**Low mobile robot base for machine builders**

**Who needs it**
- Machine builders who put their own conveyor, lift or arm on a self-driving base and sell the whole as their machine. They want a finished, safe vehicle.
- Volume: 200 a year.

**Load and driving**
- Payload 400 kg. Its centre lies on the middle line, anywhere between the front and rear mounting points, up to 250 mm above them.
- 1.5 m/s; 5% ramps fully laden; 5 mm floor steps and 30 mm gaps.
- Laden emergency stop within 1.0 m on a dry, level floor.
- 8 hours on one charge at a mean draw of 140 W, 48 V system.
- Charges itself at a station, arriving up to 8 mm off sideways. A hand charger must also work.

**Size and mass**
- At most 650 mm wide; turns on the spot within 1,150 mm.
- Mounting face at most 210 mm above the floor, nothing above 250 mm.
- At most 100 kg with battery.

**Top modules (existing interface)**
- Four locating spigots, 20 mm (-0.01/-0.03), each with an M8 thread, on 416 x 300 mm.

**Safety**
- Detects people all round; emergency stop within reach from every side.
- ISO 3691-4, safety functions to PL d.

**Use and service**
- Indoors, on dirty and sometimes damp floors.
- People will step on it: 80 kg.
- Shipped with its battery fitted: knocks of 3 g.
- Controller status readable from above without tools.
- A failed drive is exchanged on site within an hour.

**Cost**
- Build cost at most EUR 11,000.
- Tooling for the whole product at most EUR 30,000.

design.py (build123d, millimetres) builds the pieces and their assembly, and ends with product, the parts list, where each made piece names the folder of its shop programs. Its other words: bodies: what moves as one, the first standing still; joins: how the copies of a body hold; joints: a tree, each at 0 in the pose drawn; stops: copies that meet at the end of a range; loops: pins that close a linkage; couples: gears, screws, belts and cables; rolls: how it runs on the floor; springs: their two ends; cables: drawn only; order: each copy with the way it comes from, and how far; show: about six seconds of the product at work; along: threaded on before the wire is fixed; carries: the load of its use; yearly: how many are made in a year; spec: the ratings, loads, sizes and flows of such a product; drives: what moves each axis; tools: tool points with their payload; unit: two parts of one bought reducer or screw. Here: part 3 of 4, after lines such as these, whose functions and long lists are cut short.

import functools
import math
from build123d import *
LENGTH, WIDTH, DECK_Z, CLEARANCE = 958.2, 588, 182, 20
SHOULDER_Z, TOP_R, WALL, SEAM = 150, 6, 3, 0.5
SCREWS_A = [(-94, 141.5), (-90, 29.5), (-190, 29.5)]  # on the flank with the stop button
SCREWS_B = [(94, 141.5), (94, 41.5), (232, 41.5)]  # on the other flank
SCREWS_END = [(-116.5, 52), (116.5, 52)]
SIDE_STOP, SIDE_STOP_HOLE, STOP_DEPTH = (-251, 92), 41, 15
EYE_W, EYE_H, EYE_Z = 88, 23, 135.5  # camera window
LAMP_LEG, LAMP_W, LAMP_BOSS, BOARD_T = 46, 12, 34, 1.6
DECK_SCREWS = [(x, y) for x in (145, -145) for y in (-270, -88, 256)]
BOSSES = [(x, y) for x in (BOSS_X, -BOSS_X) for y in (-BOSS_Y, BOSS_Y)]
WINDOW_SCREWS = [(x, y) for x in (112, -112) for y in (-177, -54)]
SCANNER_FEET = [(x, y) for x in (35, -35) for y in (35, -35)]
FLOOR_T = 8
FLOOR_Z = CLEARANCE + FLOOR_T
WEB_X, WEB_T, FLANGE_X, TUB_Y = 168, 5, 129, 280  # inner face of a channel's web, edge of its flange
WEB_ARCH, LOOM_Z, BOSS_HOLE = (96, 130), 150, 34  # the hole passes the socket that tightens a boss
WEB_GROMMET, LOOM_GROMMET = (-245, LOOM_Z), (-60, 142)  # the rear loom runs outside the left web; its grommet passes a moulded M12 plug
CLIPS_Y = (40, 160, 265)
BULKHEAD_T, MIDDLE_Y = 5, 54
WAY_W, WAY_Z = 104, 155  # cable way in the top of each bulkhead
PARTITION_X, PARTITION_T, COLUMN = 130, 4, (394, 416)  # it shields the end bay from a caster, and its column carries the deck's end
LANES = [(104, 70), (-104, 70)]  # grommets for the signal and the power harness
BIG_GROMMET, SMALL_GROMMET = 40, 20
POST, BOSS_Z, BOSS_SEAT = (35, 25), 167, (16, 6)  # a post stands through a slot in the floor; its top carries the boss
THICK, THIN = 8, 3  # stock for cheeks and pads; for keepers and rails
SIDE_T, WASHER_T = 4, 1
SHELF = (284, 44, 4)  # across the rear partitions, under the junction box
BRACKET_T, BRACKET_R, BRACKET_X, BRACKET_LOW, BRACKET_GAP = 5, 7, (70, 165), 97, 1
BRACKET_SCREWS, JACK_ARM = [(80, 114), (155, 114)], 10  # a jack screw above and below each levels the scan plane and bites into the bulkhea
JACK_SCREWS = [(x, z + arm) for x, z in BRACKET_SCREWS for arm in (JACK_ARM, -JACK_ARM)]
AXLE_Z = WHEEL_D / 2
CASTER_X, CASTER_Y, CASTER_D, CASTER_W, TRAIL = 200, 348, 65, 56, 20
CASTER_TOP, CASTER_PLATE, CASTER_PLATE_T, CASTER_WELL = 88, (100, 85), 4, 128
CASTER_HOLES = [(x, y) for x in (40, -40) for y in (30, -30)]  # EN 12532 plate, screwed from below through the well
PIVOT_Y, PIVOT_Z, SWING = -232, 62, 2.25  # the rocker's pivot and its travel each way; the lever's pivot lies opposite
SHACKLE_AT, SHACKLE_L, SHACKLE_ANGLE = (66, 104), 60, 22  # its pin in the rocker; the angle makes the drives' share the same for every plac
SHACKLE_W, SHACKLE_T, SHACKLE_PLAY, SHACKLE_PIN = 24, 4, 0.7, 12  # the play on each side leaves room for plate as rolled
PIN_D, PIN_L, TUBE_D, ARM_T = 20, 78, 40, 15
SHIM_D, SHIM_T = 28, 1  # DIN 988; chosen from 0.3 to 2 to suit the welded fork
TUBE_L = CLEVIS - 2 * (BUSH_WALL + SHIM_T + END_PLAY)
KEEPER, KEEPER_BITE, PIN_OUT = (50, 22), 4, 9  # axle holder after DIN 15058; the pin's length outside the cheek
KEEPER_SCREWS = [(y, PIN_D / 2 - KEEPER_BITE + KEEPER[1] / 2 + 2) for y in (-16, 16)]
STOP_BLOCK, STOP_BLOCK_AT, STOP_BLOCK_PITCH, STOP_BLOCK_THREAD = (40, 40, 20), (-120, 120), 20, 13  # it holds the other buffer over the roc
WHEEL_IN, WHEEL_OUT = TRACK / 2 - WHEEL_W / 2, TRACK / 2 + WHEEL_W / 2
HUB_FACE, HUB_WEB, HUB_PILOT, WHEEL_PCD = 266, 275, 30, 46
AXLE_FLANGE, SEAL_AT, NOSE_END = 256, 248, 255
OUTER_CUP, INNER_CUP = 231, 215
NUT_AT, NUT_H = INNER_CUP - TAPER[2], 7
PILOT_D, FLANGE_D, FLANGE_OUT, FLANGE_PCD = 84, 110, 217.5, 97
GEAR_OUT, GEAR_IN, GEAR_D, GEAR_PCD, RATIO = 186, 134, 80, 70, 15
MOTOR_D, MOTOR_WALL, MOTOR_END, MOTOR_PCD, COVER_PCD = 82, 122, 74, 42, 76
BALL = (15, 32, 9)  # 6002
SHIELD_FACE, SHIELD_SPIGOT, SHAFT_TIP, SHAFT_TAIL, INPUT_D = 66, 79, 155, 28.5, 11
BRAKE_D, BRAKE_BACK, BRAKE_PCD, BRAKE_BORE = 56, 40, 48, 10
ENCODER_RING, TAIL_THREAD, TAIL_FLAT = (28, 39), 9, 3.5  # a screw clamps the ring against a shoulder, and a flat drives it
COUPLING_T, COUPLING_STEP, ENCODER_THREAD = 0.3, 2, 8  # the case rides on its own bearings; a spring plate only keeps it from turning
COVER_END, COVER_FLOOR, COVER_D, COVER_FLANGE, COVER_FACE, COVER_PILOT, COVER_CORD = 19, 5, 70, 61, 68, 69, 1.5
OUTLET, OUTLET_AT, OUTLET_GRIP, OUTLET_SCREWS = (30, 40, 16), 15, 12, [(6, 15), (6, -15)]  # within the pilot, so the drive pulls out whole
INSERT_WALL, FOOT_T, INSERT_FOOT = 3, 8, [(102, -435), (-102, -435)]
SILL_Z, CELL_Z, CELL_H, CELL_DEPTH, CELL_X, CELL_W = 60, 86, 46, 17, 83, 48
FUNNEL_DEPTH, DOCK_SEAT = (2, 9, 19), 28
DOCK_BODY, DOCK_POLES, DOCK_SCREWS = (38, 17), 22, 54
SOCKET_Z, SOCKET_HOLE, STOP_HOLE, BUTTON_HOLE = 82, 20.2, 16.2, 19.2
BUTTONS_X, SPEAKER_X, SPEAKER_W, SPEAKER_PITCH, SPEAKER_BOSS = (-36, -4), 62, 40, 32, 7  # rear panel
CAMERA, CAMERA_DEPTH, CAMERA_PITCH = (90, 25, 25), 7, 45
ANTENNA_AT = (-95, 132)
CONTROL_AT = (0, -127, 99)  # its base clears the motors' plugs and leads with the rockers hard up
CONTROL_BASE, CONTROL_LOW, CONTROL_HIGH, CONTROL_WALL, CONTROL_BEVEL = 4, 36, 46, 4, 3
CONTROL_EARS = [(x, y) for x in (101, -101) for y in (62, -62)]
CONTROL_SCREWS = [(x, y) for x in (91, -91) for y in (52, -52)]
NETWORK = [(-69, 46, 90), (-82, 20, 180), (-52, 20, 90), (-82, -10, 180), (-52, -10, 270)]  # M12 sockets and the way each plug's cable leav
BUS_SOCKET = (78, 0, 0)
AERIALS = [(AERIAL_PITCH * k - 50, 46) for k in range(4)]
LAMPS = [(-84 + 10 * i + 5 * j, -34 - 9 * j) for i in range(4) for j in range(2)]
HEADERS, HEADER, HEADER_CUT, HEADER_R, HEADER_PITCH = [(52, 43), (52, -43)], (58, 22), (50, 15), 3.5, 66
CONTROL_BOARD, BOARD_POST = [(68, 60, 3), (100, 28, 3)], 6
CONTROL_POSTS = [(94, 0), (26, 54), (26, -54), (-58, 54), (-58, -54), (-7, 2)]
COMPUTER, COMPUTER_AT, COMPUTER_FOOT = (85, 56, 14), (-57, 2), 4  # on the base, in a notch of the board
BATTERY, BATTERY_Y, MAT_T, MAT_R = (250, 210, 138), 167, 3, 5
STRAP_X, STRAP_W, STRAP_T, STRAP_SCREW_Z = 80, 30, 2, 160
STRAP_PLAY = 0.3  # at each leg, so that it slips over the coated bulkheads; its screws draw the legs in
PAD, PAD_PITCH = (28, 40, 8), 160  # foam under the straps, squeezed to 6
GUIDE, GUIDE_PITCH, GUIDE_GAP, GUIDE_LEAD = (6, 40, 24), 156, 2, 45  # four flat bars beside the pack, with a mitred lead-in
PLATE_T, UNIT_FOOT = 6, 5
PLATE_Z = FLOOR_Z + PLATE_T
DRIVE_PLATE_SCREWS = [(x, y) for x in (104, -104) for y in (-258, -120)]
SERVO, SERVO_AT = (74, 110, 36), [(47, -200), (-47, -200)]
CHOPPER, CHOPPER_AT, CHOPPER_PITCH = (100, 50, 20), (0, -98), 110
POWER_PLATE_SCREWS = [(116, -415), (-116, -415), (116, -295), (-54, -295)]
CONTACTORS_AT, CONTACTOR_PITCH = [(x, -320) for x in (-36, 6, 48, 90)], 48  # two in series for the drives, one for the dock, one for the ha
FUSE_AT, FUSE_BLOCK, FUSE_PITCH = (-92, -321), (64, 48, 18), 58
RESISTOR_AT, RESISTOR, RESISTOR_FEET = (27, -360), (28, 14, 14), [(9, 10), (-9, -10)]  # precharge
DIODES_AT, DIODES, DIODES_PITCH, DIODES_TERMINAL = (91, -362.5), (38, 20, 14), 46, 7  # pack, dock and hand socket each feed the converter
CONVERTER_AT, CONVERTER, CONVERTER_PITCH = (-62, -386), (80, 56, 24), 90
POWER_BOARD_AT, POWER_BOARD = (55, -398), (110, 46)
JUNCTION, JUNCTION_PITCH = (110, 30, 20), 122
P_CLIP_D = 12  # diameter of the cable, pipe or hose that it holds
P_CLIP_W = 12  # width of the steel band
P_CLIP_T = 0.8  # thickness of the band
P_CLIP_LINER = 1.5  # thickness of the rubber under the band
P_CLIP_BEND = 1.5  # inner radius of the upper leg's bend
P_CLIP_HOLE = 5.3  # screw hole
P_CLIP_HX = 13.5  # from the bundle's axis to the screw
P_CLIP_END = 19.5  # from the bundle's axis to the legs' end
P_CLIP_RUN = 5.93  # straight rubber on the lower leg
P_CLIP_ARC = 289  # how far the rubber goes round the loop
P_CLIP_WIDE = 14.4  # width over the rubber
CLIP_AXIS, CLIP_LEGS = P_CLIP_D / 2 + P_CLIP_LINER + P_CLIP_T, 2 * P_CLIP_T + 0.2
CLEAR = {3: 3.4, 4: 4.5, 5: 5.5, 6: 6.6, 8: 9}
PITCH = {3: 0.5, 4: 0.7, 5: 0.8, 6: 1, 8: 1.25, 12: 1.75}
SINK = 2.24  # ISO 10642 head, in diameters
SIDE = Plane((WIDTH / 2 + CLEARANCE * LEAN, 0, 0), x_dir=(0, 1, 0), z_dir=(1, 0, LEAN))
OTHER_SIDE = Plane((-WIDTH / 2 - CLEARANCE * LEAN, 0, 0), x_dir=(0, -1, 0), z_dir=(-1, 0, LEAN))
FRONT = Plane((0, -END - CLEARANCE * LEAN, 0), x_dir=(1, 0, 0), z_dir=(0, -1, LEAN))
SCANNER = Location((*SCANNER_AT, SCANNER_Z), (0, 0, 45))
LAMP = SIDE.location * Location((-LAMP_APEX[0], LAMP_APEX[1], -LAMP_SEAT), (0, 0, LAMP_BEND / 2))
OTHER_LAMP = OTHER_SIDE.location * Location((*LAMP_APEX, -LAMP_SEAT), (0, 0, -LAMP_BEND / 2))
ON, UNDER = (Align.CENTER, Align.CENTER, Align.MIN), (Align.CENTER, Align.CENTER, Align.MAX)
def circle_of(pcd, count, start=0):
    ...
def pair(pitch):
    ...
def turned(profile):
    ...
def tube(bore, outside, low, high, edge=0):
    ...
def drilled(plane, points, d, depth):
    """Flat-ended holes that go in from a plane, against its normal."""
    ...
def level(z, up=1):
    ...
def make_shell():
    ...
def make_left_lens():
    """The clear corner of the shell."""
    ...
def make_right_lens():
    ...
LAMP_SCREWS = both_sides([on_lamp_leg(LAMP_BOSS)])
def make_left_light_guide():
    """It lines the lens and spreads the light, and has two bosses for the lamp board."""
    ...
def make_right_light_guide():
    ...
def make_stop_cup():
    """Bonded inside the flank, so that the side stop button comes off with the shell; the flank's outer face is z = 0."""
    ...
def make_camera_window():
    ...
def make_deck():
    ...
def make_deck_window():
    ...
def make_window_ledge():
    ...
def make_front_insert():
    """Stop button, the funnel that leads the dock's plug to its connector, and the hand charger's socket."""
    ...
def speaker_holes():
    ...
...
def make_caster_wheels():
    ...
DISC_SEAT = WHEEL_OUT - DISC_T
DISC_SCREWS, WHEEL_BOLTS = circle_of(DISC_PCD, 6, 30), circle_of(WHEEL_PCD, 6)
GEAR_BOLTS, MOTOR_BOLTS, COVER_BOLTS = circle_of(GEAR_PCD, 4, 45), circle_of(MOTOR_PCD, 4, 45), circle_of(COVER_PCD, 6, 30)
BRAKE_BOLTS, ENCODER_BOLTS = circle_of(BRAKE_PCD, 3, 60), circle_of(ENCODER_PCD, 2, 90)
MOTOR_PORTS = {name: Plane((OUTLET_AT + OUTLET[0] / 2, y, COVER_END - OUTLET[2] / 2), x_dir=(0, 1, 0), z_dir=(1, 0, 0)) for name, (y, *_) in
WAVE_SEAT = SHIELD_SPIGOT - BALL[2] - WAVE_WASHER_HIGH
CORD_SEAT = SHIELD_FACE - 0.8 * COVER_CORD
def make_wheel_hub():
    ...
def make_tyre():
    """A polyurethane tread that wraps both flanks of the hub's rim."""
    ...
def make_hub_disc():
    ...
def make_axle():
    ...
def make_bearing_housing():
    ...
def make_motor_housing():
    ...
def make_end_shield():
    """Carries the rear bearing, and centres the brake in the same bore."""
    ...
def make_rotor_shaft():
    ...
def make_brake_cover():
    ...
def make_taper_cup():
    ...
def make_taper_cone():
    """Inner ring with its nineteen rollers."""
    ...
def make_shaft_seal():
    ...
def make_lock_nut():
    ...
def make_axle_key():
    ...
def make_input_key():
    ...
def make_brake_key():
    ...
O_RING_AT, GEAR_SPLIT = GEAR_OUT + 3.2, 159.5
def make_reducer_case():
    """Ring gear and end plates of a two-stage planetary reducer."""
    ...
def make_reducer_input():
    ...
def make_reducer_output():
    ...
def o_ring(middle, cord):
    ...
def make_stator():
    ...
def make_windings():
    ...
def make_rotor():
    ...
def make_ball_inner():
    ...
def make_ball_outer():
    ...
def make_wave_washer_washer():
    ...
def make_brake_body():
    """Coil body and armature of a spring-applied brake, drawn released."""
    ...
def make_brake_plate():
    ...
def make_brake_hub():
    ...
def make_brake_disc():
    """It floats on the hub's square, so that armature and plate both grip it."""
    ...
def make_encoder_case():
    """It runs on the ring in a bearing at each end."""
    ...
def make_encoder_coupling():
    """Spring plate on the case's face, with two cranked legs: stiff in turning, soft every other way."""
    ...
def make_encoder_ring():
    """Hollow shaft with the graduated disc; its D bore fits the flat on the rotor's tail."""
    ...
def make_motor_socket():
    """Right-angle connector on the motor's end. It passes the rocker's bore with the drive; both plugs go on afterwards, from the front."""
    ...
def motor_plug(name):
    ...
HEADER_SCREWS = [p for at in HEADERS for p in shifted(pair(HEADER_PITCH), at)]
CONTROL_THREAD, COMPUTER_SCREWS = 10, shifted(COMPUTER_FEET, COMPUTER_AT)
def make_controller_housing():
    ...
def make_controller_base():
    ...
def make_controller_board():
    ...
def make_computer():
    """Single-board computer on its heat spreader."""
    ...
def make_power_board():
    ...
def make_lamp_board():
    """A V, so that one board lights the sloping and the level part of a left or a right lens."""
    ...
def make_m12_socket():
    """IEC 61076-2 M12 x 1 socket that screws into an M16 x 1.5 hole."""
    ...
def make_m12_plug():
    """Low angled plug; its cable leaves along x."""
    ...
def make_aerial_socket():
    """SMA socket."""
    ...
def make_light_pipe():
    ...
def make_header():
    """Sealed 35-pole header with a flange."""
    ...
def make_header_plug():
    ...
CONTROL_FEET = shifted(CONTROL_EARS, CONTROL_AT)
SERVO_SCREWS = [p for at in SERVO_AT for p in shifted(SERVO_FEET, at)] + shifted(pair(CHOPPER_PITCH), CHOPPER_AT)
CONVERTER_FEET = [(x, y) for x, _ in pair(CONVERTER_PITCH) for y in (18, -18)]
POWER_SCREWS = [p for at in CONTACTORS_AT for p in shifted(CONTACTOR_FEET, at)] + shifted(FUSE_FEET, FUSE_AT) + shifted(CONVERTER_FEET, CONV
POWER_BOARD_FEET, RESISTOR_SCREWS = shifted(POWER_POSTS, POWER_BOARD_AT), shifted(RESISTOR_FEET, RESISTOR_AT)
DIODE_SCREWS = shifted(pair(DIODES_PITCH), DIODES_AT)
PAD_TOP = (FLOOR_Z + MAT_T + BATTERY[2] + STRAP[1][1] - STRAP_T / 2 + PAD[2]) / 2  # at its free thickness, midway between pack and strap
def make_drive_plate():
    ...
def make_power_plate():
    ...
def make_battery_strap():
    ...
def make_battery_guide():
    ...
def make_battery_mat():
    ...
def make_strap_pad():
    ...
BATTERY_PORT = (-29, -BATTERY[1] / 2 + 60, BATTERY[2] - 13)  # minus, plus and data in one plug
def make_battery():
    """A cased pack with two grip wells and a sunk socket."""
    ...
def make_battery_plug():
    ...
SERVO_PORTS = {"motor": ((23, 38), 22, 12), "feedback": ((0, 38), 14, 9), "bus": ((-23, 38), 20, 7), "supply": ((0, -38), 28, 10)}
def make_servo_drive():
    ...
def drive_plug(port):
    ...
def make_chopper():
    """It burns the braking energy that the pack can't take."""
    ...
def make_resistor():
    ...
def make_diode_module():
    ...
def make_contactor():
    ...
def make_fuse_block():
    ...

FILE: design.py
def make_converter():
    with BuildPart() as converter:
        with BuildSketch():
            RectangleRounded(CONVERTER_PITCH + 10, CONVERTER[1], 3)
            with Locations(*CONVERTER_FEET):
                Circle(CLEAR[4] / 2, mode=Mode.SUBTRACT)
        extrude(amount=UNIT_FOOT)
        Box(*CONVERTER, align=ON)
        with Locations((0, 0, CONVERTER[2])):
            with GridLocations(0, 7, 1, 7):
                Box(48, 3.5, 6, align=UNDER, mode=Mode.SUBTRACT)
            with Locations(*pair(CONVERTER[0] - 12)):
                Box(10, 24, 10, align=ON)  # terminals
    return converter.part


def make_junction_box():
    with BuildPart() as box:
        with BuildSketch():
            RectangleRounded(JUNCTION_PITCH + 12, JUNCTION[1], 4)
            with Locations(*pair(JUNCTION_PITCH)):
                Circle(CLEAR[5] / 2, mode=Mode.SUBTRACT)
        extrude(amount=4)
        Box(*JUNCTION, align=ON)
        chamfer(box.edges().group_by(Axis.Z)[-1], 1.5)
    return box.part


def make_dock_connector():
    """Two-pole charging socket with a flange; it looks along +z from the flange's face."""
    with BuildPart() as dock:
        with BuildSketch():
            RectangleRounded(DOCK_SCREWS + 12, DOCK_BODY[1] + 5, 3)
            with Locations(*pair(DOCK_SCREWS + 2)):
                Circle(1.6, mode=Mode.SUBTRACT)
        extrude(amount=-3)
        with BuildSketch():
            RectangleRounded(*DOCK_BODY, 4)
        extrude(amount=8)
        with Locations(*pair(DOCK_POLES)):
            with Locations((0, 0, 2)):
                Cylinder(6, 6, align=ON, mode=Mode.SUBTRACT)
                Cylinder(3, 5, align=ON)
            Cylinder(4.5, 12, align=UNDER)
        with Locations((0, 0, 8)):
            with GridLocations(0, 8, 1, 2):
                Cylinder(1.5, 5, align=UNDER, mode=Mode.SUBTRACT)  # pilot contacts
    return dock.part


def make_charge_socket():
    with BuildPart() as socket:
        add(turned([(0, -20), (18, -20), (18, -12), (20, -12), (20, 0), (26, 0), (26, 3, 0.8), (20, 3), (20, 1.5), (18, 1.5), (18, 3), (0, 3)]))
        add(drilled(level(3), circle_of(11, 4, 45), 2.5, 10), mode=Mode.SUBTRACT)
    return socket.part


def make_push_button():
    return turned([(0, -28), (17, -28), (17, -14), (19, -14), (19, 0), (22, 0), (22, 2, 1), (14, 2), (14, 1.5), (0, 1.5)])


def make_speaker():
    with BuildPart() as speaker:
        with BuildSketch():
            RectangleRounded(SPEAKER_W, SPEAKER_W, 4)
            with GridLocations(SPEAKER_PITCH, SPEAKER_PITCH, 2, 2):
                Circle(1.6, mode=Mode.SUBTRACT)
        extrude(amount=-1.5)
        add(turned([(0, -18), (24, -18), (24, -9), (36, -1.5), (0, -1.5)]))
        add(turned([(0, 0), (33, 0), (12, -5), (0, -3)]), mode=Mode.SUBTRACT)
    return speaker.part


def make_camera():
    with BuildPart() as camera:
        with BuildSketch():
            SlotOverall(*CAMERA[:2])
        extrude(amount=-CAMERA[2])
        add(drilled(level(0), [(-32, 0), (-18, 0), (3, 0), (32, 0)], 9, 0.8), mode=Mode.SUBTRACT)
        add(drilled(level(-CAMERA[2], -1), pair(CAMERA_PITCH), 3, 5), mode=Mode.SUBTRACT)
    return camera.part


def make_antenna():
    with BuildPart() as antenna:
        Box(46, 14, 3, align=UNDER)
    return antenna.part


def grommet(hole, panel):
    lip = 1.15 * hole
    return turned([(hole - 6, -2), (lip, -2, 0.8), (lip, 0), (hole, 0), (hole, panel), (lip, panel), (lip, panel + 2, 0.8), (hole - 6, panel + 2)])


def make_edge_strip():
    with BuildPart() as strip:
        with Locations((0, WAY_Z - 2, BULKHEAD_T / 2)):
            Box(WAY_W - 8, 8, BULKHEAD_T + 3)
        with Locations((0, WAY_Z, 0)):
            Box(WAY_W, 10, BULKHEAD_T, align=(Align.CENTER, Align.MAX, Align.MIN), mode=Mode.SUBTRACT)
    return strip.part


def make_p_clip_band():
    r, b = P_CLIP_D / 2 + P_CLIP_LINER + P_CLIP_T / 2, P_CLIP_BEND + P_CLIP_T / 2  # to the middle of the band: the loop, the upper leg's bend
    zl, zu = r + P_CLIP_T / 2, 1.5 * P_CLIP_T + 0.2
    fall = math.asin((zl - zu - b) / (r + b))
    xb = (r + b) * math.cos(fall)
    deg = math.degrees(fall)
    with BuildPart() as band:
        with BuildLine(Plane.XZ) as path:
            Line((P_CLIP_END, P_CLIP_T / 2), (0, P_CLIP_T / 2))
            CenterArc((0, zl), r, -90, -270 - deg)
            CenterArc((xb, zu + b), b, 180 - deg, 90 + deg)
            Line((xb, zu), (P_CLIP_END, zu))
        with BuildSketch(Plane(origin=(P_CLIP_END, 0, P_CLIP_T / 2), x_dir=(0, 1, 0), z_dir=(-1, 0, 0))):
            Rectangle(P_CLIP_W, P_CLIP_T)
        sweep(path=path.line)
        with Locations((P_CLIP_HX, 0)):
            Cylinder(P_CLIP_HOLE / 2, 10, mode=Mode.SUBTRACT)
        fillet(band.edges().filter_by(Axis.Z).group_by(Axis.X)[-1], 0.4 * P_CLIP_W)  # the legs' rounded ends
    return band.part


def make_p_clip_liner():
    r = P_CLIP_D / 2 + P_CLIP_LINER  # the band's inside
    zl = r + P_CLIP_T
    with BuildPart() as liner:
        with BuildSketch(Plane.YZ) as channel:  # a channel that grips the band's edges
            with Locations((0, (P_CLIP_T + P_CLIP_LINER - 0.8) / 2)):
                Rectangle(P_CLIP_WIDE, P_CLIP_T + P_CLIP_LINER + 0.8)
            with Locations((0, P_CLIP_T / 2)):
                Rectangle(P_CLIP_W + 0.1, P_CLIP_T + 0.1, mode=Mode.SUBTRACT)
            with Locations((0, -0.5)):
                Rectangle(P_CLIP_W - 4, 1.2, mode=Mode.SUBTRACT)
        extrude(amount=P_CLIP_RUN)
        revolve(channel.sketch, axis=Axis((0, 0, zl), (0, 1, 0)), revolution_arc=P_CLIP_ARC)
        split(bisect_by=Plane.XY)  # the screw presses the lips flat on the face below
    return liner.part


# ================================================================ standard fasteners
SOCKET = {3: (5.5, 2.5, 2), 4: (7, 3, 2.5), 5: (8.5, 4, 3), 6: (10, 5, 4), 8: (13, 6, 5)}  # cap head, its key, the key of low heads


def socket_screw(head, m, length, top, key, depth):
    with BuildPart() as screw:
        add(turned([(0, -length), (m, -length, 0.1 * m), *head, (0, top)]))
        with BuildSketch(level(top)):
            RegularPolygon(key / 2, 6, major_radius=False)
        extrude(amount=-depth, mode=Mode.SUBTRACT)
    return screw.part


@functools.cache
def cap_screw(m, length):
    """ISO 4762"""
    d, key, _ = SOCKET[m]
    return socket_screw([(m, 0), (d, 0), (d, m, 0.1 * m)], m, length, m, key, 0.55 * m)


@functools.cache
def sunk_screw(m, length):
    """ISO 10642"""
    return socket_screw([(m, -(SINK - 1) * m / 2), (SINK * m, 0)], m, length, 0, SOCKET[m][2], 0.44 * m)


@functools.cache
def button_screw(m, length):
    """ISO 7380"""
    return socket_screw([(m, 0), (1.9 * m, 0), (1.9 * m, 0.08 * m), (1.6 * m, 0.32 * m), (0.8 * m, 0.55 * m)], m, length, 0.55 * m, SOCKET[m][2], 0.33 * m)


@functools.cache
def set_screw(m, length):
    """ISO 4026"""
    return socket_screw([(m, 0)], m, length, 0, m / 2, 0.6 * m)


@functools.cache
def tapping_screw(d, length):
    with BuildPart() as screw:
        add(turned([(0, -length), (d, -length, 0.3 * d), (d, 0), (1.9 * d, 0), (1.9 * d, 0.75 * d, 0.25 * d), (0, 0.75 * d)]))
        with Locations((0, 0, 0.75 * d)):
            with PolarLocations(0, 2, angular_range=180):
                Box(d, 0.2 * d, 0.4 * d, align=UNDER, mode=Mode.SUBTRACT)
    return screw.part


def panel_nut(d, flats, high):
    with BuildPart() as nut:
        with BuildSketch():
            RegularPolygon(flats / 2, 6, major_radius=False)
            Circle(d / 2, mode=Mode.SUBTRACT)
        extrude(amount=-high)
    return nut.part


def standoff(m, flats, high, stud, depth):
    with BuildPart() as post:
        with BuildSketch():
            RegularPolygon(flats / 2, 6, major_radius=False)
        extrude(amount=high)
        Cylinder(m / 2, stud, align=UNDER)
        add(drilled(level(high), [(0, 0)], m, depth), mode=Mode.SUBTRACT)
    return post.part


# ================================================================ where everything stands
HANDS = (1, -1)  # left, right
ENDS = [Location(), Rot(0, 0, 180)]  # what the front has, the rear has turned half round
FLIP = Rot(180, 0, 0)
FACES = [end * FRONT.location for end in ENDS]
DRIVES = [Plane((0, 0, AXLE_Z), x_dir=(0, -1, 0), z_dir=(k, 0, 0)).location for k in HANDS]
PIVOTS = [Plane((0, y, PIVOT_Z), x_dir=(0, k, 0), z_dir=(k, 0, 0)).location for y in (PIVOT_Y, -PIVOT_Y) for k in HANDS]
ARMS = [Plane.YZ.offset(k * CASTER_X - ARM_T / 2).location for k in HANDS]
SHACKLES = [Plane((k * CASTER_X, *SHACKLE_AT), x_dir=Vector(0, 1, 0).rotate(Axis.X, SHACKLE_ANGLE), z_dir=(k, 0, 0)).location for k in HANDS]
STOP_BLOCKS = [Location((k * (WEB_X + WEB_T), *STOP_BLOCK_AT), (0, 0, 90 - 90 * k)) for k in HANDS]
CASTERS = [Location((k * CASTER_X, j * CASTER_Y, 0), (0, 0, 90 - 90 * j)) for j in (-1, 1) for k in HANDS]
BULKHEADS = [Plane.XZ.offset(TUB_Y - BULKHEAD_T).location, Plane.XZ.offset(-MIDDLE_Y - BULKHEAD_T).location, ENDS[1] * Plane.XZ.offset(TUB_Y - BULKHEAD_T).location]
LAMP_SEATS = [end * lamp for end in ENDS for lamp in (LAMP, OTHER_LAMP)]
CUPS = [end * SIDE.location * Pos(*SIDE_STOP) for end in ENDS]
STOPS = [face * Pos(-CELL_X, CELL_Z, -CELL_DEPTH) for face in FACES] + [cup * Pos(0, 0, -STOP_DEPTH) for cup in CUPS]
PARTITIONS = [end * Plane.YZ.offset(k * (PARTITION_X + PARTITION_T / 2) - PARTITION_T / 2).location for end in ENDS[::-1] for k in HANDS]
BUTTONS = [FACES[1] * Pos(x, CELL_Z, -CELL_DEPTH) for x in BUTTONS_X]
CHARGE_SOCKET = FACES[0] * Pos(CELL_X, SOCKET_Z, -CELL_DEPTH)
DOCK = FACES[0] * Pos(0, CELL_Z, -DOCK_SEAT - INSERT_WALL)
SPEAKER_DEPTH = CELL_DEPTH + INSERT_WALL + SPEAKER_BOSS
CONTROLLER = Pos(*CONTROL_AT)
M12_SEATS = [CONTROLLER * Location((x, y, CONTROL_HIGH if x < 0 else CONTROL_LOW), (0, 0, turn)) for x, y, turn in NETWORK + [BUS_SOCKET]]
BATTERY_AT = Pos(0, BATTERY_Y, FLOOR_Z + MAT_T)
JUNCTION_AT = Pos(0, CASTER_Y, CASTER_TOP + SHELF[2])
SERVOS = [Pos(x, y, PLATE_Z) for x, y in SERVO_AT]


def at(place, points, z=0, turn=Location()):
    """The places of a pattern that lies at z in another place."""
    return [place * Pos(x, y, z) * turn for x, y in points]


def on_drives(points, z, turn=Location()):
    return [p for drive in DRIVES for p in at(drive, points, z, turn)]


def placed(shape, places):
    return [place * shape for place in places]


if __name__ == "__main__":
    HERE, CENTRE = Location(), [(0, 0)]
    taper_seats = [drive * seat for drive in DRIVES for seat in (Pos(0, 0, OUTER_CUP), Pos(0, 0, INNER_CUP) * FLIP)]
    ball_seats = [drive * Pos(0, 0, z) for drive in DRIVES for z in (MOTOR_WALL, SHIELD_SPIGOT - BALL[2])]
    shell_screws = [end * p for end in ENDS for face, points in ((SIDE, SCREWS_A), (OTHER_SIDE, SCREWS_B), (FRONT, SCREWS_END)) for p in at(face.location, points)]
    keeper_screws = [p for pivot in PIVOTS for p in at(pivot, KEEPER_SCREWS, CHEEK_X + THICK + THIN)]
    strap_seats = [p for bulkhead in BULKHEADS[1:] for p in at(bulkhead, STRAP_SCREWS, BULKHEAD_T + STRAP_PLAY + STRAP_T)]
    bracket_seats = [p for bulkhead in BULKHEADS[::2] for p in at(bulkhead, BRACKET_SCREWS, BULKHEAD_T + BRACKET_GAP + BRACKET_T)]
    foot_seats, on_washer = at(HERE, FOOT_SCREWS, FLOOR_Z + FOOT_T), Pos(0, 0, WASHER_T)
    guides = [Pos(0, BATTERY_Y, FLOOR_Z) * end * Pos(BATTERY[0] / 2 + GUIDE_GAP, y) for end in ENDS for y, _ in pair(GUIDE_PITCH)]
    clips = at(Plane.YZ.location, [(y, LOOM_Z) for y in CLIPS_Y], WEB_X + WEB_T, Rot(0, 0, -90))
    clip_seats = [clip * Pos(P_CLIP_HX, 0, CLIP_LEGS) for clip in clips]
    web_grommets = [p for x in (WEB_X, -WEB_X - WEB_T) for p in at(Plane.YZ.location, [WEB_GROMMET], x)]
    servo_plugs = {port: placed(drive_plug(port), [servo * Pos(*place, SERVO[2]) for servo in SERVOS]) for port, (place, *_) in SERVO_PORTS.items()}
    eyes = [p for shackle in SHACKLES for p in at(shackle, SHACKLE_EYES)]
    board_posts = at(CONTROLLER, CONTROL_POSTS, CONTROL_BASE) + at(HERE, POWER_BOARD_FEET, PLATE_Z)
    assembly = Compound(children=[
        make_floor_plate(),  # Floor plate-1
        make_left_channel(),  # Left channel-1
        make_right_channel(),  # Right channel-1
        *placed(make_bulkhead(), BULKHEADS),  # Bulkhead
        *placed(make_partition(), PARTITIONS),  # Partition
        *placed(make_load_post(), [Location((x, y, BOSS_Z), (0, 0, 0 if x > 0 else 180)) for x, y in BOSSES]),  # Load post
        Pos(0, CASTER_Y, CASTER_TOP) * make_junction_shelf(),  # Junction shelf-1
        *placed(make_pivot_cheek(), [p * Pos(0, 0, CHEEK_X) for p in PIVOTS]),  # Pivot cheek
        *placed(make_short_side_plate(), ENDS),  # Short side plate
        *placed(make_long_side_plate(), ENDS),  # Long side plate
        *placed(make_bumper_rail(), ENDS),  # Bumper rail
        *placed(make_payload_boss(), at(HERE, BOSSES, BOSS_Z)),  # Payload boss
        *placed(grommet(BIG_GROMMET, BULKHEAD_T), at(BULKHEADS[0], LANES) + at(Plane.YZ.location, [LOOM_GROMMET], WEB_X)),  # Bulkhead grommet
        *placed(grommet(SMALL_GROMMET, WEB_T), web_grommets),  # Web grommet
        *placed(make_edge_strip(), BULKHEADS[:2]),  # Edge strip
        *placed(make_p_clip_band(), clips),  # Clip band
        *placed(make_p_clip_liner(), clips),  # Clip liner
        *placed(cap_screw(5, 8), [seat * on_washer for seat in clip_seats]),  # Clip screw
        *placed(make_rocker_arm(), ARMS),  # Rocker arm
        *placed(make_caster_lever(), ARMS),  # Caster lever
        *placed(make_eye_bush(), [eye * turn * Pos(0, 0, ARM_T / 2) for eye in eyes for turn in (HERE, FLIP)]),  # Eye bush
        *placed(make_shackle_plate(), [shackle * Pos(0, 0, k * (SHACKLE_IN + SHACKLE_T / 2)) for shackle in SHACKLES for k in (1, -1)]),  # Shackle plate
        *placed(make_shackle_pin(), eyes),  # Shackle pin
        *placed(make_e_clip(), [eye * Pos(0, 0, SHACKLE_OUT + CLIP_PLAY) for eye in eyes]),  # Shackle clip
        *placed(make_caster_pad(), [c * Pos(0, 0, CASTER_TOP) for c in CASTERS]),  # Caster pad
        *placed(make_pivot_tube(), [p * Pos(0, 0, CASTER_X) for p in PIVOTS]),  # Pivot tube
        *placed(make_bush(), [p * Pos(0, 0, CASTER_X) * turn * Pos(0, 0, TUBE_L / 2) for p in PIVOTS for turn in (HERE, FLIP)]),  # Pivot bush
        *placed(tube(PIN_D + 0.1, SHIM_D, 0, SHIM_T), [p * Pos(0, 0, x) for p in PIVOTS for x in (WEB_X + WEB_T, CHEEK_X - SHIM_T)]),  # Pivot shim
        *placed(make_pivot_pin(), [p * Pos(0, 0, CHEEK_X + THICK + PIN_OUT - PIN_L) for p in PIVOTS]),  # Pivot pin
        *placed(make_pin_keeper(), [p * Pos(0, 0, CHEEK_X + THICK) for p in PIVOTS]),  # Pin keeper
        *placed(cap_screw(5, 10), keeper_screws),  # Keeper screw
        *placed(make_buffer(), at(HERE, BUFFERS, FLOOR_Z) + [block * Pos(*STOP_BLOCK_STUD) * FLIP for block in STOP_BLOCKS]),  # Buffer
        *placed(make_stop_block(), STOP_BLOCKS),  # Stop block
        *placed(cap_screw(6, 16), [p for block in STOP_BLOCKS for p in at(block * BLOCK_FOOT.location, STOP_BLOCK_HOLES, WEB_T)]),  # Block screw
        *placed(make_caster_plate(), CASTERS),  # Caster plate
        *placed(make_caster_fork(), CASTERS),  # Caster fork
        *placed(make_caster_wheels(), [c * Location((0, TRAIL, CASTER_D / 2), (0, 90, 0)) for c in CASTERS]),  # Caster wheels
        *placed(cap_screw(8, 12), [p for c in CASTERS for p in at(c, CASTER_HOLES, CASTER_TOP - CASTER_PLATE_T, FLIP)]),  # Caster screw
        *placed(make_bearing_housing(), DRIVES),  # Bearing housing
        *placed(cap_screw(6, 20), on_drives(FLANGE_BOLTS, FLANGE_OUT)),  # Flange screw
        *placed(make_taper_cup(), taper_seats),  # Axle bearing cup
        *placed(make_taper_cone(), taper_seats),  # Axle bearing cone
        *placed(make_shaft_seal(), on_drives(CENTRE, NOSE_END, FLIP)),  # Axle seal
        *placed(make_axle(), DRIVES),  # Axle
        *placed(make_lock_nut(), DRIVES),  # Axle nut
        *placed(make_axle_key(), [drive * half for drive in DRIVES for half in ENDS]),  # Axle key
        *placed(make_reducer_case(), DRIVES),  # Reducer case
        *placed(make_reducer_input(), DRIVES),  # Reducer sun
        *placed(make_reducer_output(), DRIVES),  # Reducer carrier
        *placed(o_ring(48.6, 2), on_drives(CENTRE, O_RING_AT)),  # O-ring
        *placed(cap_screw(5, 55), on_drives(GEAR_BOLTS, GEAR_IN + 6, FLIP)),  # Reducer screw
        *placed(make_motor_housing(), DRIVES),  # Motor housing
        *placed(cap_screw(4, 25), on_drives(MOTOR_BOLTS, MOTOR_WALL, FLIP)),  # Motor screw
        *placed(make_stator(), DRIVES),  # Motor stator
        *placed(make_windings(), DRIVES),  # Motor windings
        *placed(make_rotor(), DRIVES),  # Motor rotor
        *placed(make_rotor_shaft(), DRIVES),  # Rotor shaft
        *placed(make_ball_inner(), ball_seats),  # Motor bearing inner ring
        *placed(make_ball_outer(), ball_seats),  # Motor bearing outer ring
        *placed(make_wave_washer_washer(), on_drives(CENTRE, WAVE_SEAT)),  # Wave washer
        *placed(make_input_key(), DRIVES),  # Input key
        *placed(make_brake_key(), DRIVES),  # Brake key
        *placed(make_end_shield(), DRIVES),  # End shield
        *placed(make_brake_body(), DRIVES),  # Brake body
        *placed(make_brake_plate(), DRIVES),  # Brake plate
        *placed(make_brake_hub(), DRIVES),  # Brake hub
        *placed(make_brake_disc(), DRIVES),  # Brake disc
        *placed(cap_screw(3, 30), on_drives(BRAKE_BOLTS, BRAKE_BACK + 3, FLIP)),  # Brake screw
        *placed(make_encoder_case(), DRIVES),  # Encoder case
        *placed(make_encoder_coupling(), DRIVES),  # Encoder coupling
        *placed(make_encoder_ring(), DRIVES),  # Encoder ring

        *placed(tube(4.3, 12, -WASHER_T, 0), on_drives(CENTRE, ENCODER_RING[0])),  # Tail washer
        *placed(button_screw(4, 8), on_drives(CENTRE, ENCODER_RING[0] - WASHER_T, FLIP)),  # Tail screw
        *placed(cap_screw(3, 6), on_drives(ENCODER_BOLTS, BRAKE_BACK - COUPLING_T, FLIP)),  # Encoder screw
        *placed(make_brake_cover(), DRIVES),  # Brake cover
        *placed(o_ring(COVER_PILOT - COVER_CORD, COVER_CORD), on_drives(CENTRE, (CORD_SEAT + SHIELD_FACE) / 2)),  # Cover seal
        *placed(cap_screw(3, 20), on_drives(COVER_BOLTS, COVER_FLANGE, FLIP)),  # Cover screw
        *placed(make_motor_socket(), DRIVES),  # Motor socket
        *placed(motor_plug("power"), [drive * MOTOR_PORTS["power"].location for drive in DRIVES]),  # Power plug
        *placed(motor_plug("feedback"), [drive * MOTOR_PORTS["feedback"].location for drive in DRIVES]),  # Encoder plug
        *placed(cap_screw(3, 16), on_drives(OUTLET_SCREWS, COVER_END - OUTLET_GRIP, FLIP)),  # Outlet screw
        *placed(make_wheel_hub(), DRIVES),  # Wheel hub
        *placed(make_tyre(), DRIVES),  # Tyre
        *placed(cap_screw(6, 16), on_drives(WHEEL_BOLTS, HUB_WEB)),  # Wheel screw
        *placed(make_hub_disc(), on_drives(CENTRE, DISC_SEAT)),  # Hub disc
        *placed(sunk_screw(3, 10), on_drives(DISC_SCREWS, WHEEL_OUT)),  # Disc screw
        make_drive_plate(),  # Drive plate-1
        make_power_plate(),  # Power plate-1
        *placed(cap_screw(5, 12), at(HERE, DRIVE_PLATE_SCREWS + POWER_PLATE_SCREWS, PLATE_Z)),  # Plate screw
        *placed(make_servo_drive(), SERVOS),  # Servo drive
        *servo_plugs["motor"],  # Motor plug
        *servo_plugs["feedback"],  # Feedback plug
        *servo_plugs["bus"],  # Drive plug
        *servo_plugs["supply"],  # Supply plug
        Pos(*CHOPPER_AT, PLATE_Z) * make_chopper(),  # Brake chopper-1
        Pos(*RESISTOR_AT, PLATE_Z) * make_resistor(),  # Precharge resistor-1
        *placed(cap_screw(3, 6), at(HERE, RESISTOR_SCREWS, PLATE_Z + 2)),  # Resistor screw
        Pos(*DIODES_AT, PLATE_Z) * make_diode_module(),  # Diode module-1
        *placed(cap_screw(3, 6), at(HERE, DIODE_SCREWS, PLATE_Z + 2)),  # Diode screw
        *placed(make_contactor(), at(HERE, CONTACTORS_AT, PLATE_Z)),  # Contactor
        Pos(*FUSE_AT, PLATE_Z) * make_fuse_block(),  # Fuse block-1
        Pos(*CONVERTER_AT, PLATE_Z) * make_converter(),  # Converter-1
        *placed(cap_screw(4, 10), at(HERE, SERVO_SCREWS + POWER_SCREWS, PLATE_Z + UNIT_FOOT)),  # Unit screw
        *placed(standoff(3, 5.5, BOARD_POST, 4, 5), board_posts),  # Board post
        Pos(*POWER_BOARD_AT, PLATE_Z + BOARD_POST) * make_power_board(),  # Distribution board-1
        CONTROLLER * Pos(0, 0, CONTROL_BASE + BOARD_POST) * make_controller_board(),  # Controller board-1
        *placed(cap_screw(3, 6), [p * Pos(0, 0, BOARD_POST + BOARD_T) for p in board_posts]),  # Board screw
        *placed(standoff(4, 8, CONTROL_AT[2] - PLATE_Z, 5, 10), at(HERE, CONTROL_FEET, PLATE_Z)),  # Controller post
        CONTROLLER * make_controller_base(),  # Controller base-1
        CONTROLLER * Pos(*COMPUTER_AT, CONTROL_BASE) * make_computer(),  # Computer-1
        *placed(cap_screw(3, 8), at(CONTROLLER, COMPUTER_SCREWS, CONTROL_BASE + COMPUTER_FOOT)),  # Computer screw
        CONTROLLER * make_controller_housing(),  # Controller housing-1
        *placed(sunk_screw(4, 12), at(CONTROLLER, CONTROL_SCREWS, 0, FLIP)),  # Housing screw
        *placed(cap_screw(4, 12), at(CONTROLLER, CONTROL_EARS, CONTROL_BASE)),  # Controller screw
        *placed(make_m12_socket(), M12_SEATS),  # M12 socket
        *placed(make_m12_plug(), M12_SEATS),  # M12 plug
        *placed(make_aerial_socket(), at(CONTROLLER, AERIALS, CONTROL_HIGH)),  # Antenna socket
        *placed(make_light_pipe(), at(CONTROLLER, LAMPS, CONTROL_HIGH)),  # Light pipe
        *placed(make_header(), at(CONTROLLER, HEADERS, CONTROL_LOW)),  # Header
        *placed(cap_screw(3, 6), at(CONTROLLER, HEADER_SCREWS, CONTROL_LOW + 2)),  # Header screw
        *placed(make_header_plug(), at(CONTROLLER, HEADERS, CONTROL_LOW)),  # Header plug
        JUNCTION_AT * make_junction_box(),  # Junction box-1
        *placed(cap_screw(5, 10), at(JUNCTION_AT, pair(JUNCTION_PITCH), 4)),  # Junction screw
        *placed(make_battery_guide(), guides),  # Battery guide
        *placed(make_battery_mat(), [Pos(k * STRAP_X, BATTERY_Y, FLOOR_Z) for k in HANDS]),  # Battery mat
        BATTERY_AT * make_battery(),  # Battery-1
        BATTERY_AT * Pos(*BATTERY_PORT) * make_battery_plug(),  # Battery plug-1
        *placed(make_battery_strap(), [Pos(k * STRAP_X, 0, 0) for k in HANDS]),  # Battery strap
        *placed(make_strap_pad(), [Pos(k * STRAP_X, BATTERY_Y + y, PAD_TOP) for k in HANDS for y, _ in pair(PAD_PITCH)]),  # Strap pad
        *placed(tube(5.3, 10, 0, WASHER_T), strap_seats + bracket_seats + foot_seats + clip_seats),  # Washer
        *placed(cap_screw(5, 8), [seat * on_washer for seat in strap_seats]),  # Strap screw
        *placed(make_scanner_bracket(), ENDS),  # Scanner bracket
        *placed(cap_screw(5, 12), [seat * on_washer for seat in bracket_seats]),  # Bracket screw
        *placed(set_screw(5, 8), [p for bulkhead in BULKHEADS[::2] for p in at(bulkhead, JACK_SCREWS, BULKHEAD_T + 8)]),  # Jack screw
        *placed(make_scanner_base(), [end * SCANNER for end in ENDS]),  # Scanner base
        *placed(make_scanner_head(), [end * SCANNER for end in ENDS]),  # Scanner head
        *placed(button_screw(5, 12), [p for end in ENDS for p in at(end * SCANNER, SCANNER_FEET, -BRACKET_T, FLIP)]),  # Scanner screw
        FACES[0] * make_front_insert(),  # Front insert-1
        FACES[1] * make_rear_insert(),  # Rear insert-1
        *placed(tube(4, 5, -6, 0), [p for face in FACES for p in at(face, SCREWS_END, -WALL)]),  # Threaded insert
        *placed(cap_screw(5, 16), [seat * on_washer for seat in foot_seats]),  # Foot screw
        *placed(make_camera(), [face * Pos(0, EYE_Z, -CAMERA_DEPTH) for face in FACES]),  # Depth camera
        *placed(cap_screw(3, 8), [p for face in FACES for p in at(face * Pos(0, EYE_Z), pair(CAMERA_PITCH), -CAMERA_DEPTH - CAMERA[2] - 4, FLIP)]),  # Camera screw
        DOCK * make_dock_connector(),  # Dock connector-1
        CHARGE_SOCKET * make_charge_socket(),  # Charging socket-1
        CHARGE_SOCKET * Pos(0, 0, -INSERT_WALL) * panel_nut(20, 24, 3),  # Socket nut-1
        *placed(make_push_button(), BUTTONS),  # Push button
        *placed(panel_nut(19, 22, 2.5), [b * Pos(0, 0, -INSERT_WALL) for b in BUTTONS]),  # Button nut
        FACES[1] * Pos(SPEAKER_X, CELL_Z, -SPEAKER_DEPTH) * make_speaker(),  # Speaker-1
        *placed(tapping_screw(2.9, 9.5), at(DOCK, pair(DOCK_SCREWS + 2), -3, FLIP)),  # Dock screw
        *placed(tapping_screw(2.9, 9.5), at(FACES[1], speaker_holes(), -SPEAKER_DEPTH - 1.5, FLIP)),  # Speaker screw
        *placed(make_stop_button(), STOPS),  # Stop button
        *placed(make_stop_body(), STOPS),  # Stop switch
        *placed(panel_nut(16, 19, 2.5), [s * Pos(0, 0, -INSERT_WALL) for s in STOPS]),  # Stop nut
        *placed(make_bumper(), ENDS),  # Bumper
        *placed(make_shell(), ENDS),  # Shell
        *placed(sunk_screw(4, 8), shell_screws),  # Shell screw
        *placed(make_left_lens(), ENDS),  # Left lens
        *placed(make_right_lens(), ENDS),  # Right lens
        *placed(make_left_light_guide(), ENDS),  # Left light guide
        *placed(make_right_light_guide(), ENDS),  # Right light guide
        *placed(make_stop_cup(), CUPS),  # Stop cup
        *placed(make_lamp_board(), [seat * Pos(0, 0, -BOARD_T) for seat in LAMP_SEATS]),  # Lamp board
        *placed(tapping_screw(2.2, 6.5), [p for seat in LAMP_SEATS for p in at(seat, LAMP_SCREWS, -BOARD_T, FLIP)]),  # Lamp screw
        *placed(make_camera_window(), [face * Pos(0, EYE_Z, -WALL - 2) for face in FACES]),  # Camera window
        *placed(make_antenna(), [face * Pos(*ANTENNA_AT, -WALL) for face in FACES]),  # Antenna
        make_deck(),  # Deck-1
        make_window_ledge(),  # Window ledge-1
        make_deck_window(),  # Deck window-1
        *placed(sunk_screw(3, 8), at(HERE, DECK_SCREWS, DECK_Z)),  # Deck screw
        *placed(button_screw(3, 8), at(HERE, WINDOW_SCREWS, DECK_Z)),  # Window screw
    ])


# ================================================================ the product
def made(name, material, finish, **more):
    return {name: {"folder": name.lower().replace(" ", "_"), "material": material, "finish": finish, **more}}


def bought(name, sold_as, finish=None, grams=None, material=None, **more):
    given = {"finish": finish, "grams": grams, "material": material}
    return {name: {"bought": sold_as, **{k: v for k, v in given.items() if v}, **more}}


def threads(male, d, pitch, points, start, stop):
    return [{"male": male, "d": d, "pitch": pitch, "from": [x, y, start], "to": [x, y, stop]} for x, y in points]


def copies(name, first, last=None):
    return [f"{name}-{n}" for n in range(first, (last or first) + 1)]


def share(name, k, each=1):
    """The copies of a piece that belong to side, end or corner k."""
    return copies(name, k * each + 1, (k + 1) * each)


STEEL, BENDY, ALLOY, CRMO = "mild steel S235", "aluminium 5052-H32", "aluminium 6061-T6", "alloy steel 42CrMo4"
FRAME, BLACK, YELLOW, GLOW = "#1c1d1f paint", "#161617 plastic", "#e6d414 plastic", "#19d2f5 plastic"
AXIS = [(0, 0)]
MOTOR = "frameless servo motor 70 x 18, bore 40, 48 V, 400 W, 1.25 N m, 3.5 N m peak, 3000 rpm, with winding thermistor"
REDUCER = "two-stage planetary reducer 80 mm, 15:1, 60 N m, keyed hollow input 11, hollow output 22 with two keyways"
BRAKE = "spring-applied brake 2 N m, 24 V, 8 W, 500 J an emergency stop, with hardened friction plate, square hub of bore 10, floating disc, 56 x 26"
ENCODER = "single-turn absolute safety encoder 36 mm with own bearings and stator coupling, D bore 8, 5 V, 1024 sine/cosine periods and RS-485"
CASTER = "low twin-wheel swivel castor 65 mm, polyurethane, sealed races, plate 100 x 85 with holes 80 x 60, 250 kg"
LASER = "safety laser scanner 275 degrees, 24 V, 4 W, 107 x 118 x 80, two safe outputs, two pairs of field inputs, Ethernet"
STOP = "unibody emergency stop button 16 mm, 29 mm head, twist release, 2 NC, 24 V"
SERVO_DRIVE = "servo drive 48 V, 15 A, 35 A peak, fused, CANopen, safe torque off, quick stop input, brake output with its own supply"
COMPUTER_UNIT = "single-board computer 85 x 56 on a heat spreader, 5 V 8 W, four isolated Ethernet ports, two Wi-Fi radios"
BRIGHT_SCREWS = ("Shell screw", "Deck screw", "Window screw", "Disc screw")
P_CLIP = "P-clip 12 mm, band 12 wide, rubber-lined steel, M5"
TAPER_BEARING = "taper roller bearing 32005, 25 x 47 x 15"

PIECES = {
    **made("Floor plate", "structural steel S355", FRAME),
    **{k: v for name in ("Left channel", "Right channel", "Bulkhead", "Battery guide", "Junction shelf", "Pivot cheek", "Short side plate", "Long side plate",
                         "Partition", "Bumper rail", "Rocker arm", "Caster lever", "Caster pad", "Pivot tube", "Window ledge") for k, v in made(name, STEEL, FRAME).items()},
    **made("Load post", STEEL, FRAME, threads=threads(False, 12, PITCH[12], AXIS, -BOSS_SEAT[1], -BOSS_SEAT[1] - POST_THREAD)),
    **made("Payload boss", CRMO, "blackened steel",
           threads=threads(True, 12, PITCH[12], AXIS, BOSS[2][1], -STUD) + threads(False, 8, PITCH[8], AXIS, BOSS_H, BOSS_H - BOSS_THREAD)),
    **made("Pivot pin", "steel C45", "ground steel"),
    **made("Pin keeper", STEEL, "zinc steel"),
    **made("Shackle plate", "structural steel S355", "zinc steel"),
    **made("Stop block", STEEL, "zinc steel"),
    **made("Bearing housing", "steel C45", "blackened steel"),
    **made("Axle", CRMO, "ground steel"),
    **made("Motor housing", ALLOY, "black anodised aluminium"),
    **made("Rotor shaft", CRMO, "steel"),
    **made("End shield", "steel C45", "blackened steel"),
    **made("Brake cover", ALLOY, "black anodised aluminium"),
    **made("Wheel hub", ALLOY, "#213c8f anodised aluminium"),
    **made("Tyre", "TPU", "#17143f plastic"),
    **made("Hub disc", BENDY, "#0b0b0c anodised aluminium"),
    **made("Drive plate", BENDY, "aluminium"),
    **made("Power plate", BENDY, "aluminium"),
    **made("Distribution board", "FR4", "green"),
    **made("Controller board", "FR4", "green"),
    **made("Lamp board", "FR4", "white"),
    **made("Controller base", BENDY, "#2a2b2d anodised aluminium"),
    **made("Controller housing", ALLOY, "#2a2b2d anodised aluminium"),
    **made("Battery mat", "rubber EPDM", "black rubber"),
    **made("Battery strap", STEEL, "zinc steel"),
    **made("Strap pad", "foam", "dark grey foam"),
    **made("Scanner bracket", BENDY, "black anodised aluminium"),
    **made("Front insert", "PA12", BLACK),
    **made("Rear insert", "PA12", BLACK),
    **made("Shell", "ABS", "#7b7f82 paint"),
    **made("Left lens", "resin", "clear"),
    **made("Right lens", "resin", "clear"),
    **made("Camera window", "acrylic", "#3a3c3e plastic"),
    **made("Deck", BENDY, "#38393a paint"),
    **made("Deck window", "PC", "clear"),
    **made("Left light guide", "PA12", GLOW),
    **made("Right light guide", "PA12", GLOW),
    **made("Stop cup", "PA12", BLACK),
    **bought("Bulkhead grommet", "open grommet for a 40 mm hole, 5 mm panel", "black rubber", 7, "rubber EPDM"),
    **bought("Web grommet", "open grommet for a 20 mm hole, 5 mm panel", "black rubber", 3, "rubber EPDM"),
    **bought("Edge strip", "rubber edge protector for 5 mm plate, 96 long", "black rubber", 4, "rubber EPDM"),
    **bought("Clip band", P_CLIP, "zinc steel", 5.9, "zinc steel"),
    **bought("Clip liner", P_CLIP, "black rubber", 1.3, "rubber", flexible=True),
    **bought("Pivot bush", "flanged composite bush 20 x 23 x 16.5, flange 30", "tin-plated steel", 16, "mild steel strip with sintered bronze and PTFE lining"),
    **bought("Eye bush", "flanged composite bush 12 x 14 x 7, flange 20", "tin-plated steel", 3.5, "mild steel strip with sintered bronze and PTFE lining"),
    **bought("Shackle pin", "headed hinge pin 12 f7 x 30 with a clip groove, hardened and ground", "ground steel", 29, "steel C45"),
    **bought("Shackle clip", "DIN6799 9"),
    **bought("Pivot shim", "shim ring DIN 988 20 x 28 x 1", "bright steel", 2.4, "steel"),
    **bought("Buffer", "polyurethane stop buffer 25 x 15, stud M6 x 8", "#d9a520 plastic", 18, "TPU", threads=threads(True, 6, 1, AXIS, 0, -FLOOR_T)),
    **bought("Caster plate", CASTER, "zinc steel", 400, "steel"),
    **bought("Caster fork", CASTER, "zinc steel", 330, "steel"),
    **bought("Caster wheels", CASTER, "#2b2b2e plastic", 560, "polyurethane on steel"),
    **bought("Axle bearing cup", TAPER_BEARING, "ground steel", 36, "bearing steel 100Cr6"),
    **bought("Axle bearing cone", TAPER_BEARING, "ground steel", 74, "bearing steel 100Cr6"),
    **bought("Axle seal", "rotary shaft seal 35 x 52 x 7, type AS, nbr", "black rubber", 18, "rubber"),
    **bought("Axle nut", "self-locking slotted bearing nut M25 x 1.5", "steel", 28, "steel", threads=threads(False, 25, 1.5, AXIS, NUT_AT, NUT_AT - NUT_H)),
    **bought("Axle key", "parallel key DIN 6885 A 6 x 6 x 25", "steel", 6.7, "steel C45"),
    **bought("Input key", "parallel key DIN 6885 A 4 x 4 x 14", "steel", 2, "steel C45"),
    **bought("Brake key", "parallel key DIN 6885 A 3 x 3 x 10", "steel", 0.7, "steel C45"),
    **bought("Reducer case", REDUCER, "steel", 1150, "steel", threads=threads(False, 4, PITCH[4], MOTOR_BOLTS, GEAR_IN + 3, GEAR_IN + 15)),
    **bought("Reducer sun", REDUCER, "ground steel", 80, "steel"),
    **bought("Reducer carrier", REDUCER, "ground steel", 450, "steel"),
    **bought("O-ring", "O-ring 46 x 2, NBR", "black rubber", 1, "rubber NBR"),
    **bought("Cover seal", "O-ring 66 x 1.5, NBR", "black rubber", 0.5, "rubber NBR"),
    **bought("Motor stator", MOTOR, "steel", 161, "laminated silicon steel"),
    **bought("Motor windings", MOTOR, "copper", 113, "copper, potted"),
    **bought("Motor rotor", MOTOR, "nickel", 112, "steel ring with neodymium magnets"),
    **bought("Motor bearing inner ring", "BEARING 6002"),
    **bought("Motor bearing outer ring", "BEARING 6002"),
    **bought("Wave washer", "wave spring washer for bearing 6201, 31.6 x 26.4 x 0.4, 50 N", "bright steel", 0.744, "spring steel", flexible=True),
    **bought("Brake body", BRAKE, "zinc steel", 295, "steel", threads=threads(False, 3, PITCH[3], ENCODER_BOLTS, BRAKE_BACK, BRAKE_BACK + ENCODER_THREAD)),
    **bought("Brake plate", BRAKE, "ground steel", 35, "hardened steel"),
    **bought("Brake hub", BRAKE, "steel", 12, "steel"),
    **bought("Brake disc", BRAKE, "black linings", 12, "friction lining"),
    **bought("Encoder case", ENCODER, BLACK, 25, "PBT-GF30"),
    **bought("Encoder coupling", ENCODER, "stainless steel", 1.5, "stainless spring steel 301", flexible=True),
    **bought("Encoder ring", ENCODER, "steel", 15, "steel"),
    **bought("Tail washer", "large washer ISO 7093 M4, 4.3 x 12 x 1", "zinc steel", 0.8, "steel"),
    **bought("Motor socket", "right-angle motor connector with gasket and two keyed sockets, for power with brake and for feedback", "nickel", 55, "zinc die casting"),
    **bought("Power plug", "moulded keyed latching motor plug, 3 poles of 60 V 40 A and 2 brake poles", "#e8731a plastic", 14, "PA6-GF30 V0"),
    **bought("Encoder plug", "moulded keyed latching plug with two cables, 10 poles", "#2f9e44 plastic", 7, "PA6-GF30 V0"),
    **bought("Servo drive", SERVO_DRIVE, "#30343a anodised aluminium", 420, "aluminium"),
    **bought("Motor plug", "keyed latching cable plug, 3 poles of 60 V 40 A and 2 brake poles", "#e8731a plastic", 12, "PA6-GF30 V0"),
    **bought("Feedback plug", "keyed latching signal plug, 10 poles", "#2f9e44 plastic", 5, "PA6-GF30 V0"),
    **bought("Drive plug", "keyed latching signal plug, 8 poles, 24 V 3 A", YELLOW, 6, "PA6-GF30 V0"),
    **bought("Supply plug", "keyed latching cable plug, 2 poles, 60 V 75 A", "#b3261e plastic", 14, "PA6-GF30 V0"),
    **bought("Brake chopper", "brake chopper 57 V with its resistor, 2 kW for 1 s, 25 W mean", "#30343a anodised aluminium", 260, "aluminium"),
    **bought("Precharge resistor", "aluminium-housed wirewound resistor 100 ohm, 25 W", "#c9a227 anodised aluminium", 14, "aluminium"),
    **bought("Contactor", "sealed DC contactor 100 A, coil 24 V 3 W, with mirror contact", BLACK, 190, "PA6-GF30 V0"),
    **bought("Fuse block", "fuse block 58 V with fuses of 60 A, 25 A and 10 A and a minus bar", "#b3261e plastic", 190, "PA6-GF30 V0"),
    **bought("Diode module", "decoupling diode module 100 V 10 A, three fused inputs and one output", BLACK, 35, "PBT-GF30 V0"),
    **bought("Computer", COMPUTER_UNIT, "aluminium", 110, "aluminium"),
    **bought("Converter", "DC converter 48 V to 24 V, 200 W, fused", "aluminium", 280, "aluminium"),
    **bought("Junction box", "passive sensor junction box, 8 ports, 24 V, 2 A a port", "#3b3d40 plastic", 110, "PBT-GF30"),
    **bought("Board post", "hexagon spacer M3 x 6, male-female, stud 4", "brass", 1.3, "brass",
             threads=threads(True, 3, PITCH[3], AXIS, 0, -4) + threads(False, 3, PITCH[3], AXIS, BOARD_POST, 1)),
    **bought("Controller post", "hexagon spacer M4 x 65, male-female, stud 5", "zinc steel", 27, "steel",
             threads=threads(True, 4, PITCH[4], AXIS, 0, -5) + threads(False, 4, PITCH[4], AXIS, CONTROL_AT[2] - PLATE_Z, CONTROL_AT[2] - PLATE_Z - 10)),
    **bought("M12 socket", "M12 panel socket with flying leads, 12 poles, M16 x 1.5 fixing thread", "brass", 18, "brass",
             threads=threads(True, 16, 1.5, AXIS, 0, -8) + threads(False, 12, 1, AXIS, 13, 5)),
    **bought("M12 plug", "moulded low angled M12 plug, 12 poles", YELLOW, 14, "TPU on brass", threads=threads(True, 12, 1, AXIS, 13, 6)),
    **bought("Antenna socket", "SMA panel socket, M6 x 0.75 fixing thread", "gold", 3, "brass", threads=threads(True, 6, 0.75, AXIS, 0, -7)),
    **bought("Light pipe", "rigid light pipe 3 x 32", YELLOW, 0.2, "PC"),
    **bought("Header", "sealed 35-pole flange header, 8 A a pole", BLACK, 30, "PBT-GF30"),
    **bought("Header plug", "sealed 35-pole latching plug with cable hood", YELLOW, 35, "PBT-GF30"),
    **bought("Battery", "LiFePO4 battery pack 48 V 23 Ah with protection board, thermistors, wake line and CAN", "#23456e paint", 12000, "steel case"),
    **bought("Battery plug", "keyed latching battery plug, two poles of 75 A and four signal poles", "#d9541e plastic", 30, "PC V0"),
    **bought("Scanner base", LASER, "#d8cf1e paint", 270, "aluminium", threads=threads(False, 5, PITCH[5], SCANNER_FEET, 0, 8)),
    **bought("Scanner head", LASER, "#262728 plastic", 400, "PC"),
    **bought("Threaded insert", "INSERT M4x6"),
    **bought("Depth camera", "stereo depth camera 90 x 25 x 25, 3.5 W", "aluminium", 75, "aluminium",
             threads=threads(False, 3, PITCH[3], pair(CAMERA_PITCH), -CAMERA[2], 5 - CAMERA[2])),
    **bought("Dock connector", "docking charge connector, 2 poles 60 V 50 A, with pilot contacts", BLACK, 45, "PA6-GF30 V0"),
    **bought("Charging socket", "panel charging socket 20 mm, 2 poles of 60 V 25 A and 2 pilot poles", "#232325 plastic", 25, "PA6-GF30 V0",
             threads=threads(True, 20, 1.5, AXIS, 0, -12)),
    **bought("Socket nut", "thin panel nut M20 x 1.5, 24 across flats", "nickel", 5, "brass", threads=threads(False, 20, 1.5, AXIS, 0, -3)),
    **bought("Push button", "stainless push button 19 mm, 24 V, 5 A", "stainless steel", 20, "stainless steel 304", threads=threads(True, 19, 1, AXIS, 0, -14)),
    **bought("Button nut", "thin panel nut M19 x 1, 22 across flats", "nickel", 3, "brass", threads=threads(False, 19, 1, AXIS, 0, -2.5)),
    **bought("Speaker", "loudspeaker with a 40 mm square frame, 8 ohm, 3 W", "black", 35, "steel"),
    **bought("Stop button", STOP, "#d9302f plastic", 8, "PA6"),
    **bought("Stop switch", STOP, "#c9b511 plastic", 10, "PA6", threads=threads(True, 16, 1, AXIS, 0, -12)),
    **bought("Stop nut", "thin panel nut M16 x 1, 19 across flats", "nickel", 2, "brass", threads=threads(False, 16, 1, AXIS, 0, -2.5)),
    **bought("Bumper", "self-adhesive contact safety edge 16 x 15 with end blocks, 8k2, 24 V", "black rubber", 190, "rubber EPDM"),
    **bought("Antenna", "self-adhesive dual-band Wi-Fi antenna 46 x 14", BLACK, 4, "ABS"),
    **{name: {"bought": size, **({"finish": "zinc steel"} if name in BRIGHT_SCREWS else {})} for size, names in {
        "ISO4762 M3x6": ("Encoder screw", "Board screw", "Header screw", "Resistor screw", "Diode screw"), "ISO4762 M3x8": ("Camera screw", "Computer screw"),
        "ISO4762 M3x16": ("Outlet screw",), "ISO4762 M3x20": ("Cover screw",), "ISO7380 M4x8": ("Tail screw",), "ISO4026 M5x8": ("Jack screw",),
        "ISO4762 M3x30": ("Brake screw",), "ISO4762 M4x10": ("Unit screw",), "ISO4762 M4x12": ("Controller screw",), "ISO4762 M4x25": ("Motor screw",),
        "ISO4762 M5x8": ("Strap screw", "Clip screw"), "ISO4762 M5x10": ("Junction screw", "Keeper screw"), "ISO4762 M5x12": ("Plate screw", "Bracket screw"),
        "ISO4762 M5x16": ("Foot screw",), "ISO4762 M5x55": ("Reducer screw",), "ISO7089 M5": ("Washer",),
        "ISO4762 M6x16": ("Wheel screw", "Block screw"), "ISO4762 M6x20": ("Flange screw",), "ISO4762 M8x12": ("Caster screw",),
        "ISO7380 M3x8": ("Window screw",), "ISO7380 M5x12": ("Scanner screw",),
        "ISO10642 M3x8": ("Deck screw",), "ISO10642 M3x10": ("Disc screw",), "ISO10642 M4x8": ("Shell screw",), "ISO10642 M4x12": ("Housing screw",),
        "TAPPING 2.2x6.5": ("Lamp screw",), "TAPPING 2.9x9.5": ("Speaker screw", "Dock screw")}.items() for name in names},
}

SIDES, CORNERS = ("left", "right"), ("front left", "front right", "rear left", "rear right")
ARM_PARTS = {"Caster pad": 1, "Pivot tube": 1, "Pivot bush": 2, "Caster plate": 1, "Caster screw": 4}  # on each rocker and each lever
SHACKLE_PARTS = {"Shackle plate": 2, "Shackle pin": 2, "Shackle clip": 2}
ROCKER_PARTS = {"Rocker arm": 1, **ARM_PARTS, "Bearing housing": 1, "Flange screw": 6, "Brake plate": 1, "Encoder coupling": 1, "Power plug": 1, "Encoder plug": 1,
                "Axle bearing cup": 2, "Axle seal": 1, "Reducer case": 1, "O-ring": 1, "Reducer screw": 4, "Motor housing": 1, "Motor screw": 4, "Motor stator": 1,
                "Motor windings": 1, "Motor bearing outer ring": 2, "End shield": 1, "Brake body": 1, "Brake screw": 3, "Encoder case": 1, "Encoder screw": 2,
                "Brake cover": 1, "Cover screw": 6, "Wave washer": 1, "Cover seal": 1, "Motor socket": 1, "Outlet screw": 2}
WHEEL_PARTS = {"Axle": 1, "Axle bearing cone": 2, "Axle nut": 1, "Axle key": 2, "Reducer carrier": 1, "Wheel hub": 1, "Tyre": 1, "Wheel screw": 6,
               "Hub disc": 1, "Disc screw": 6}
ROTOR_PARTS = {"Rotor shaft": 1, "Motor rotor": 1, "Motor bearing inner ring": 2, "Input key": 1, "Brake key": 1, "Reducer sun": 1, "Brake hub": 1,
               "Brake disc": 1, "Encoder ring": 1, "Tail washer": 1, "Tail screw": 1}

BODIES, JOINTS = {"frame": ["Floor plate-1"]}, []
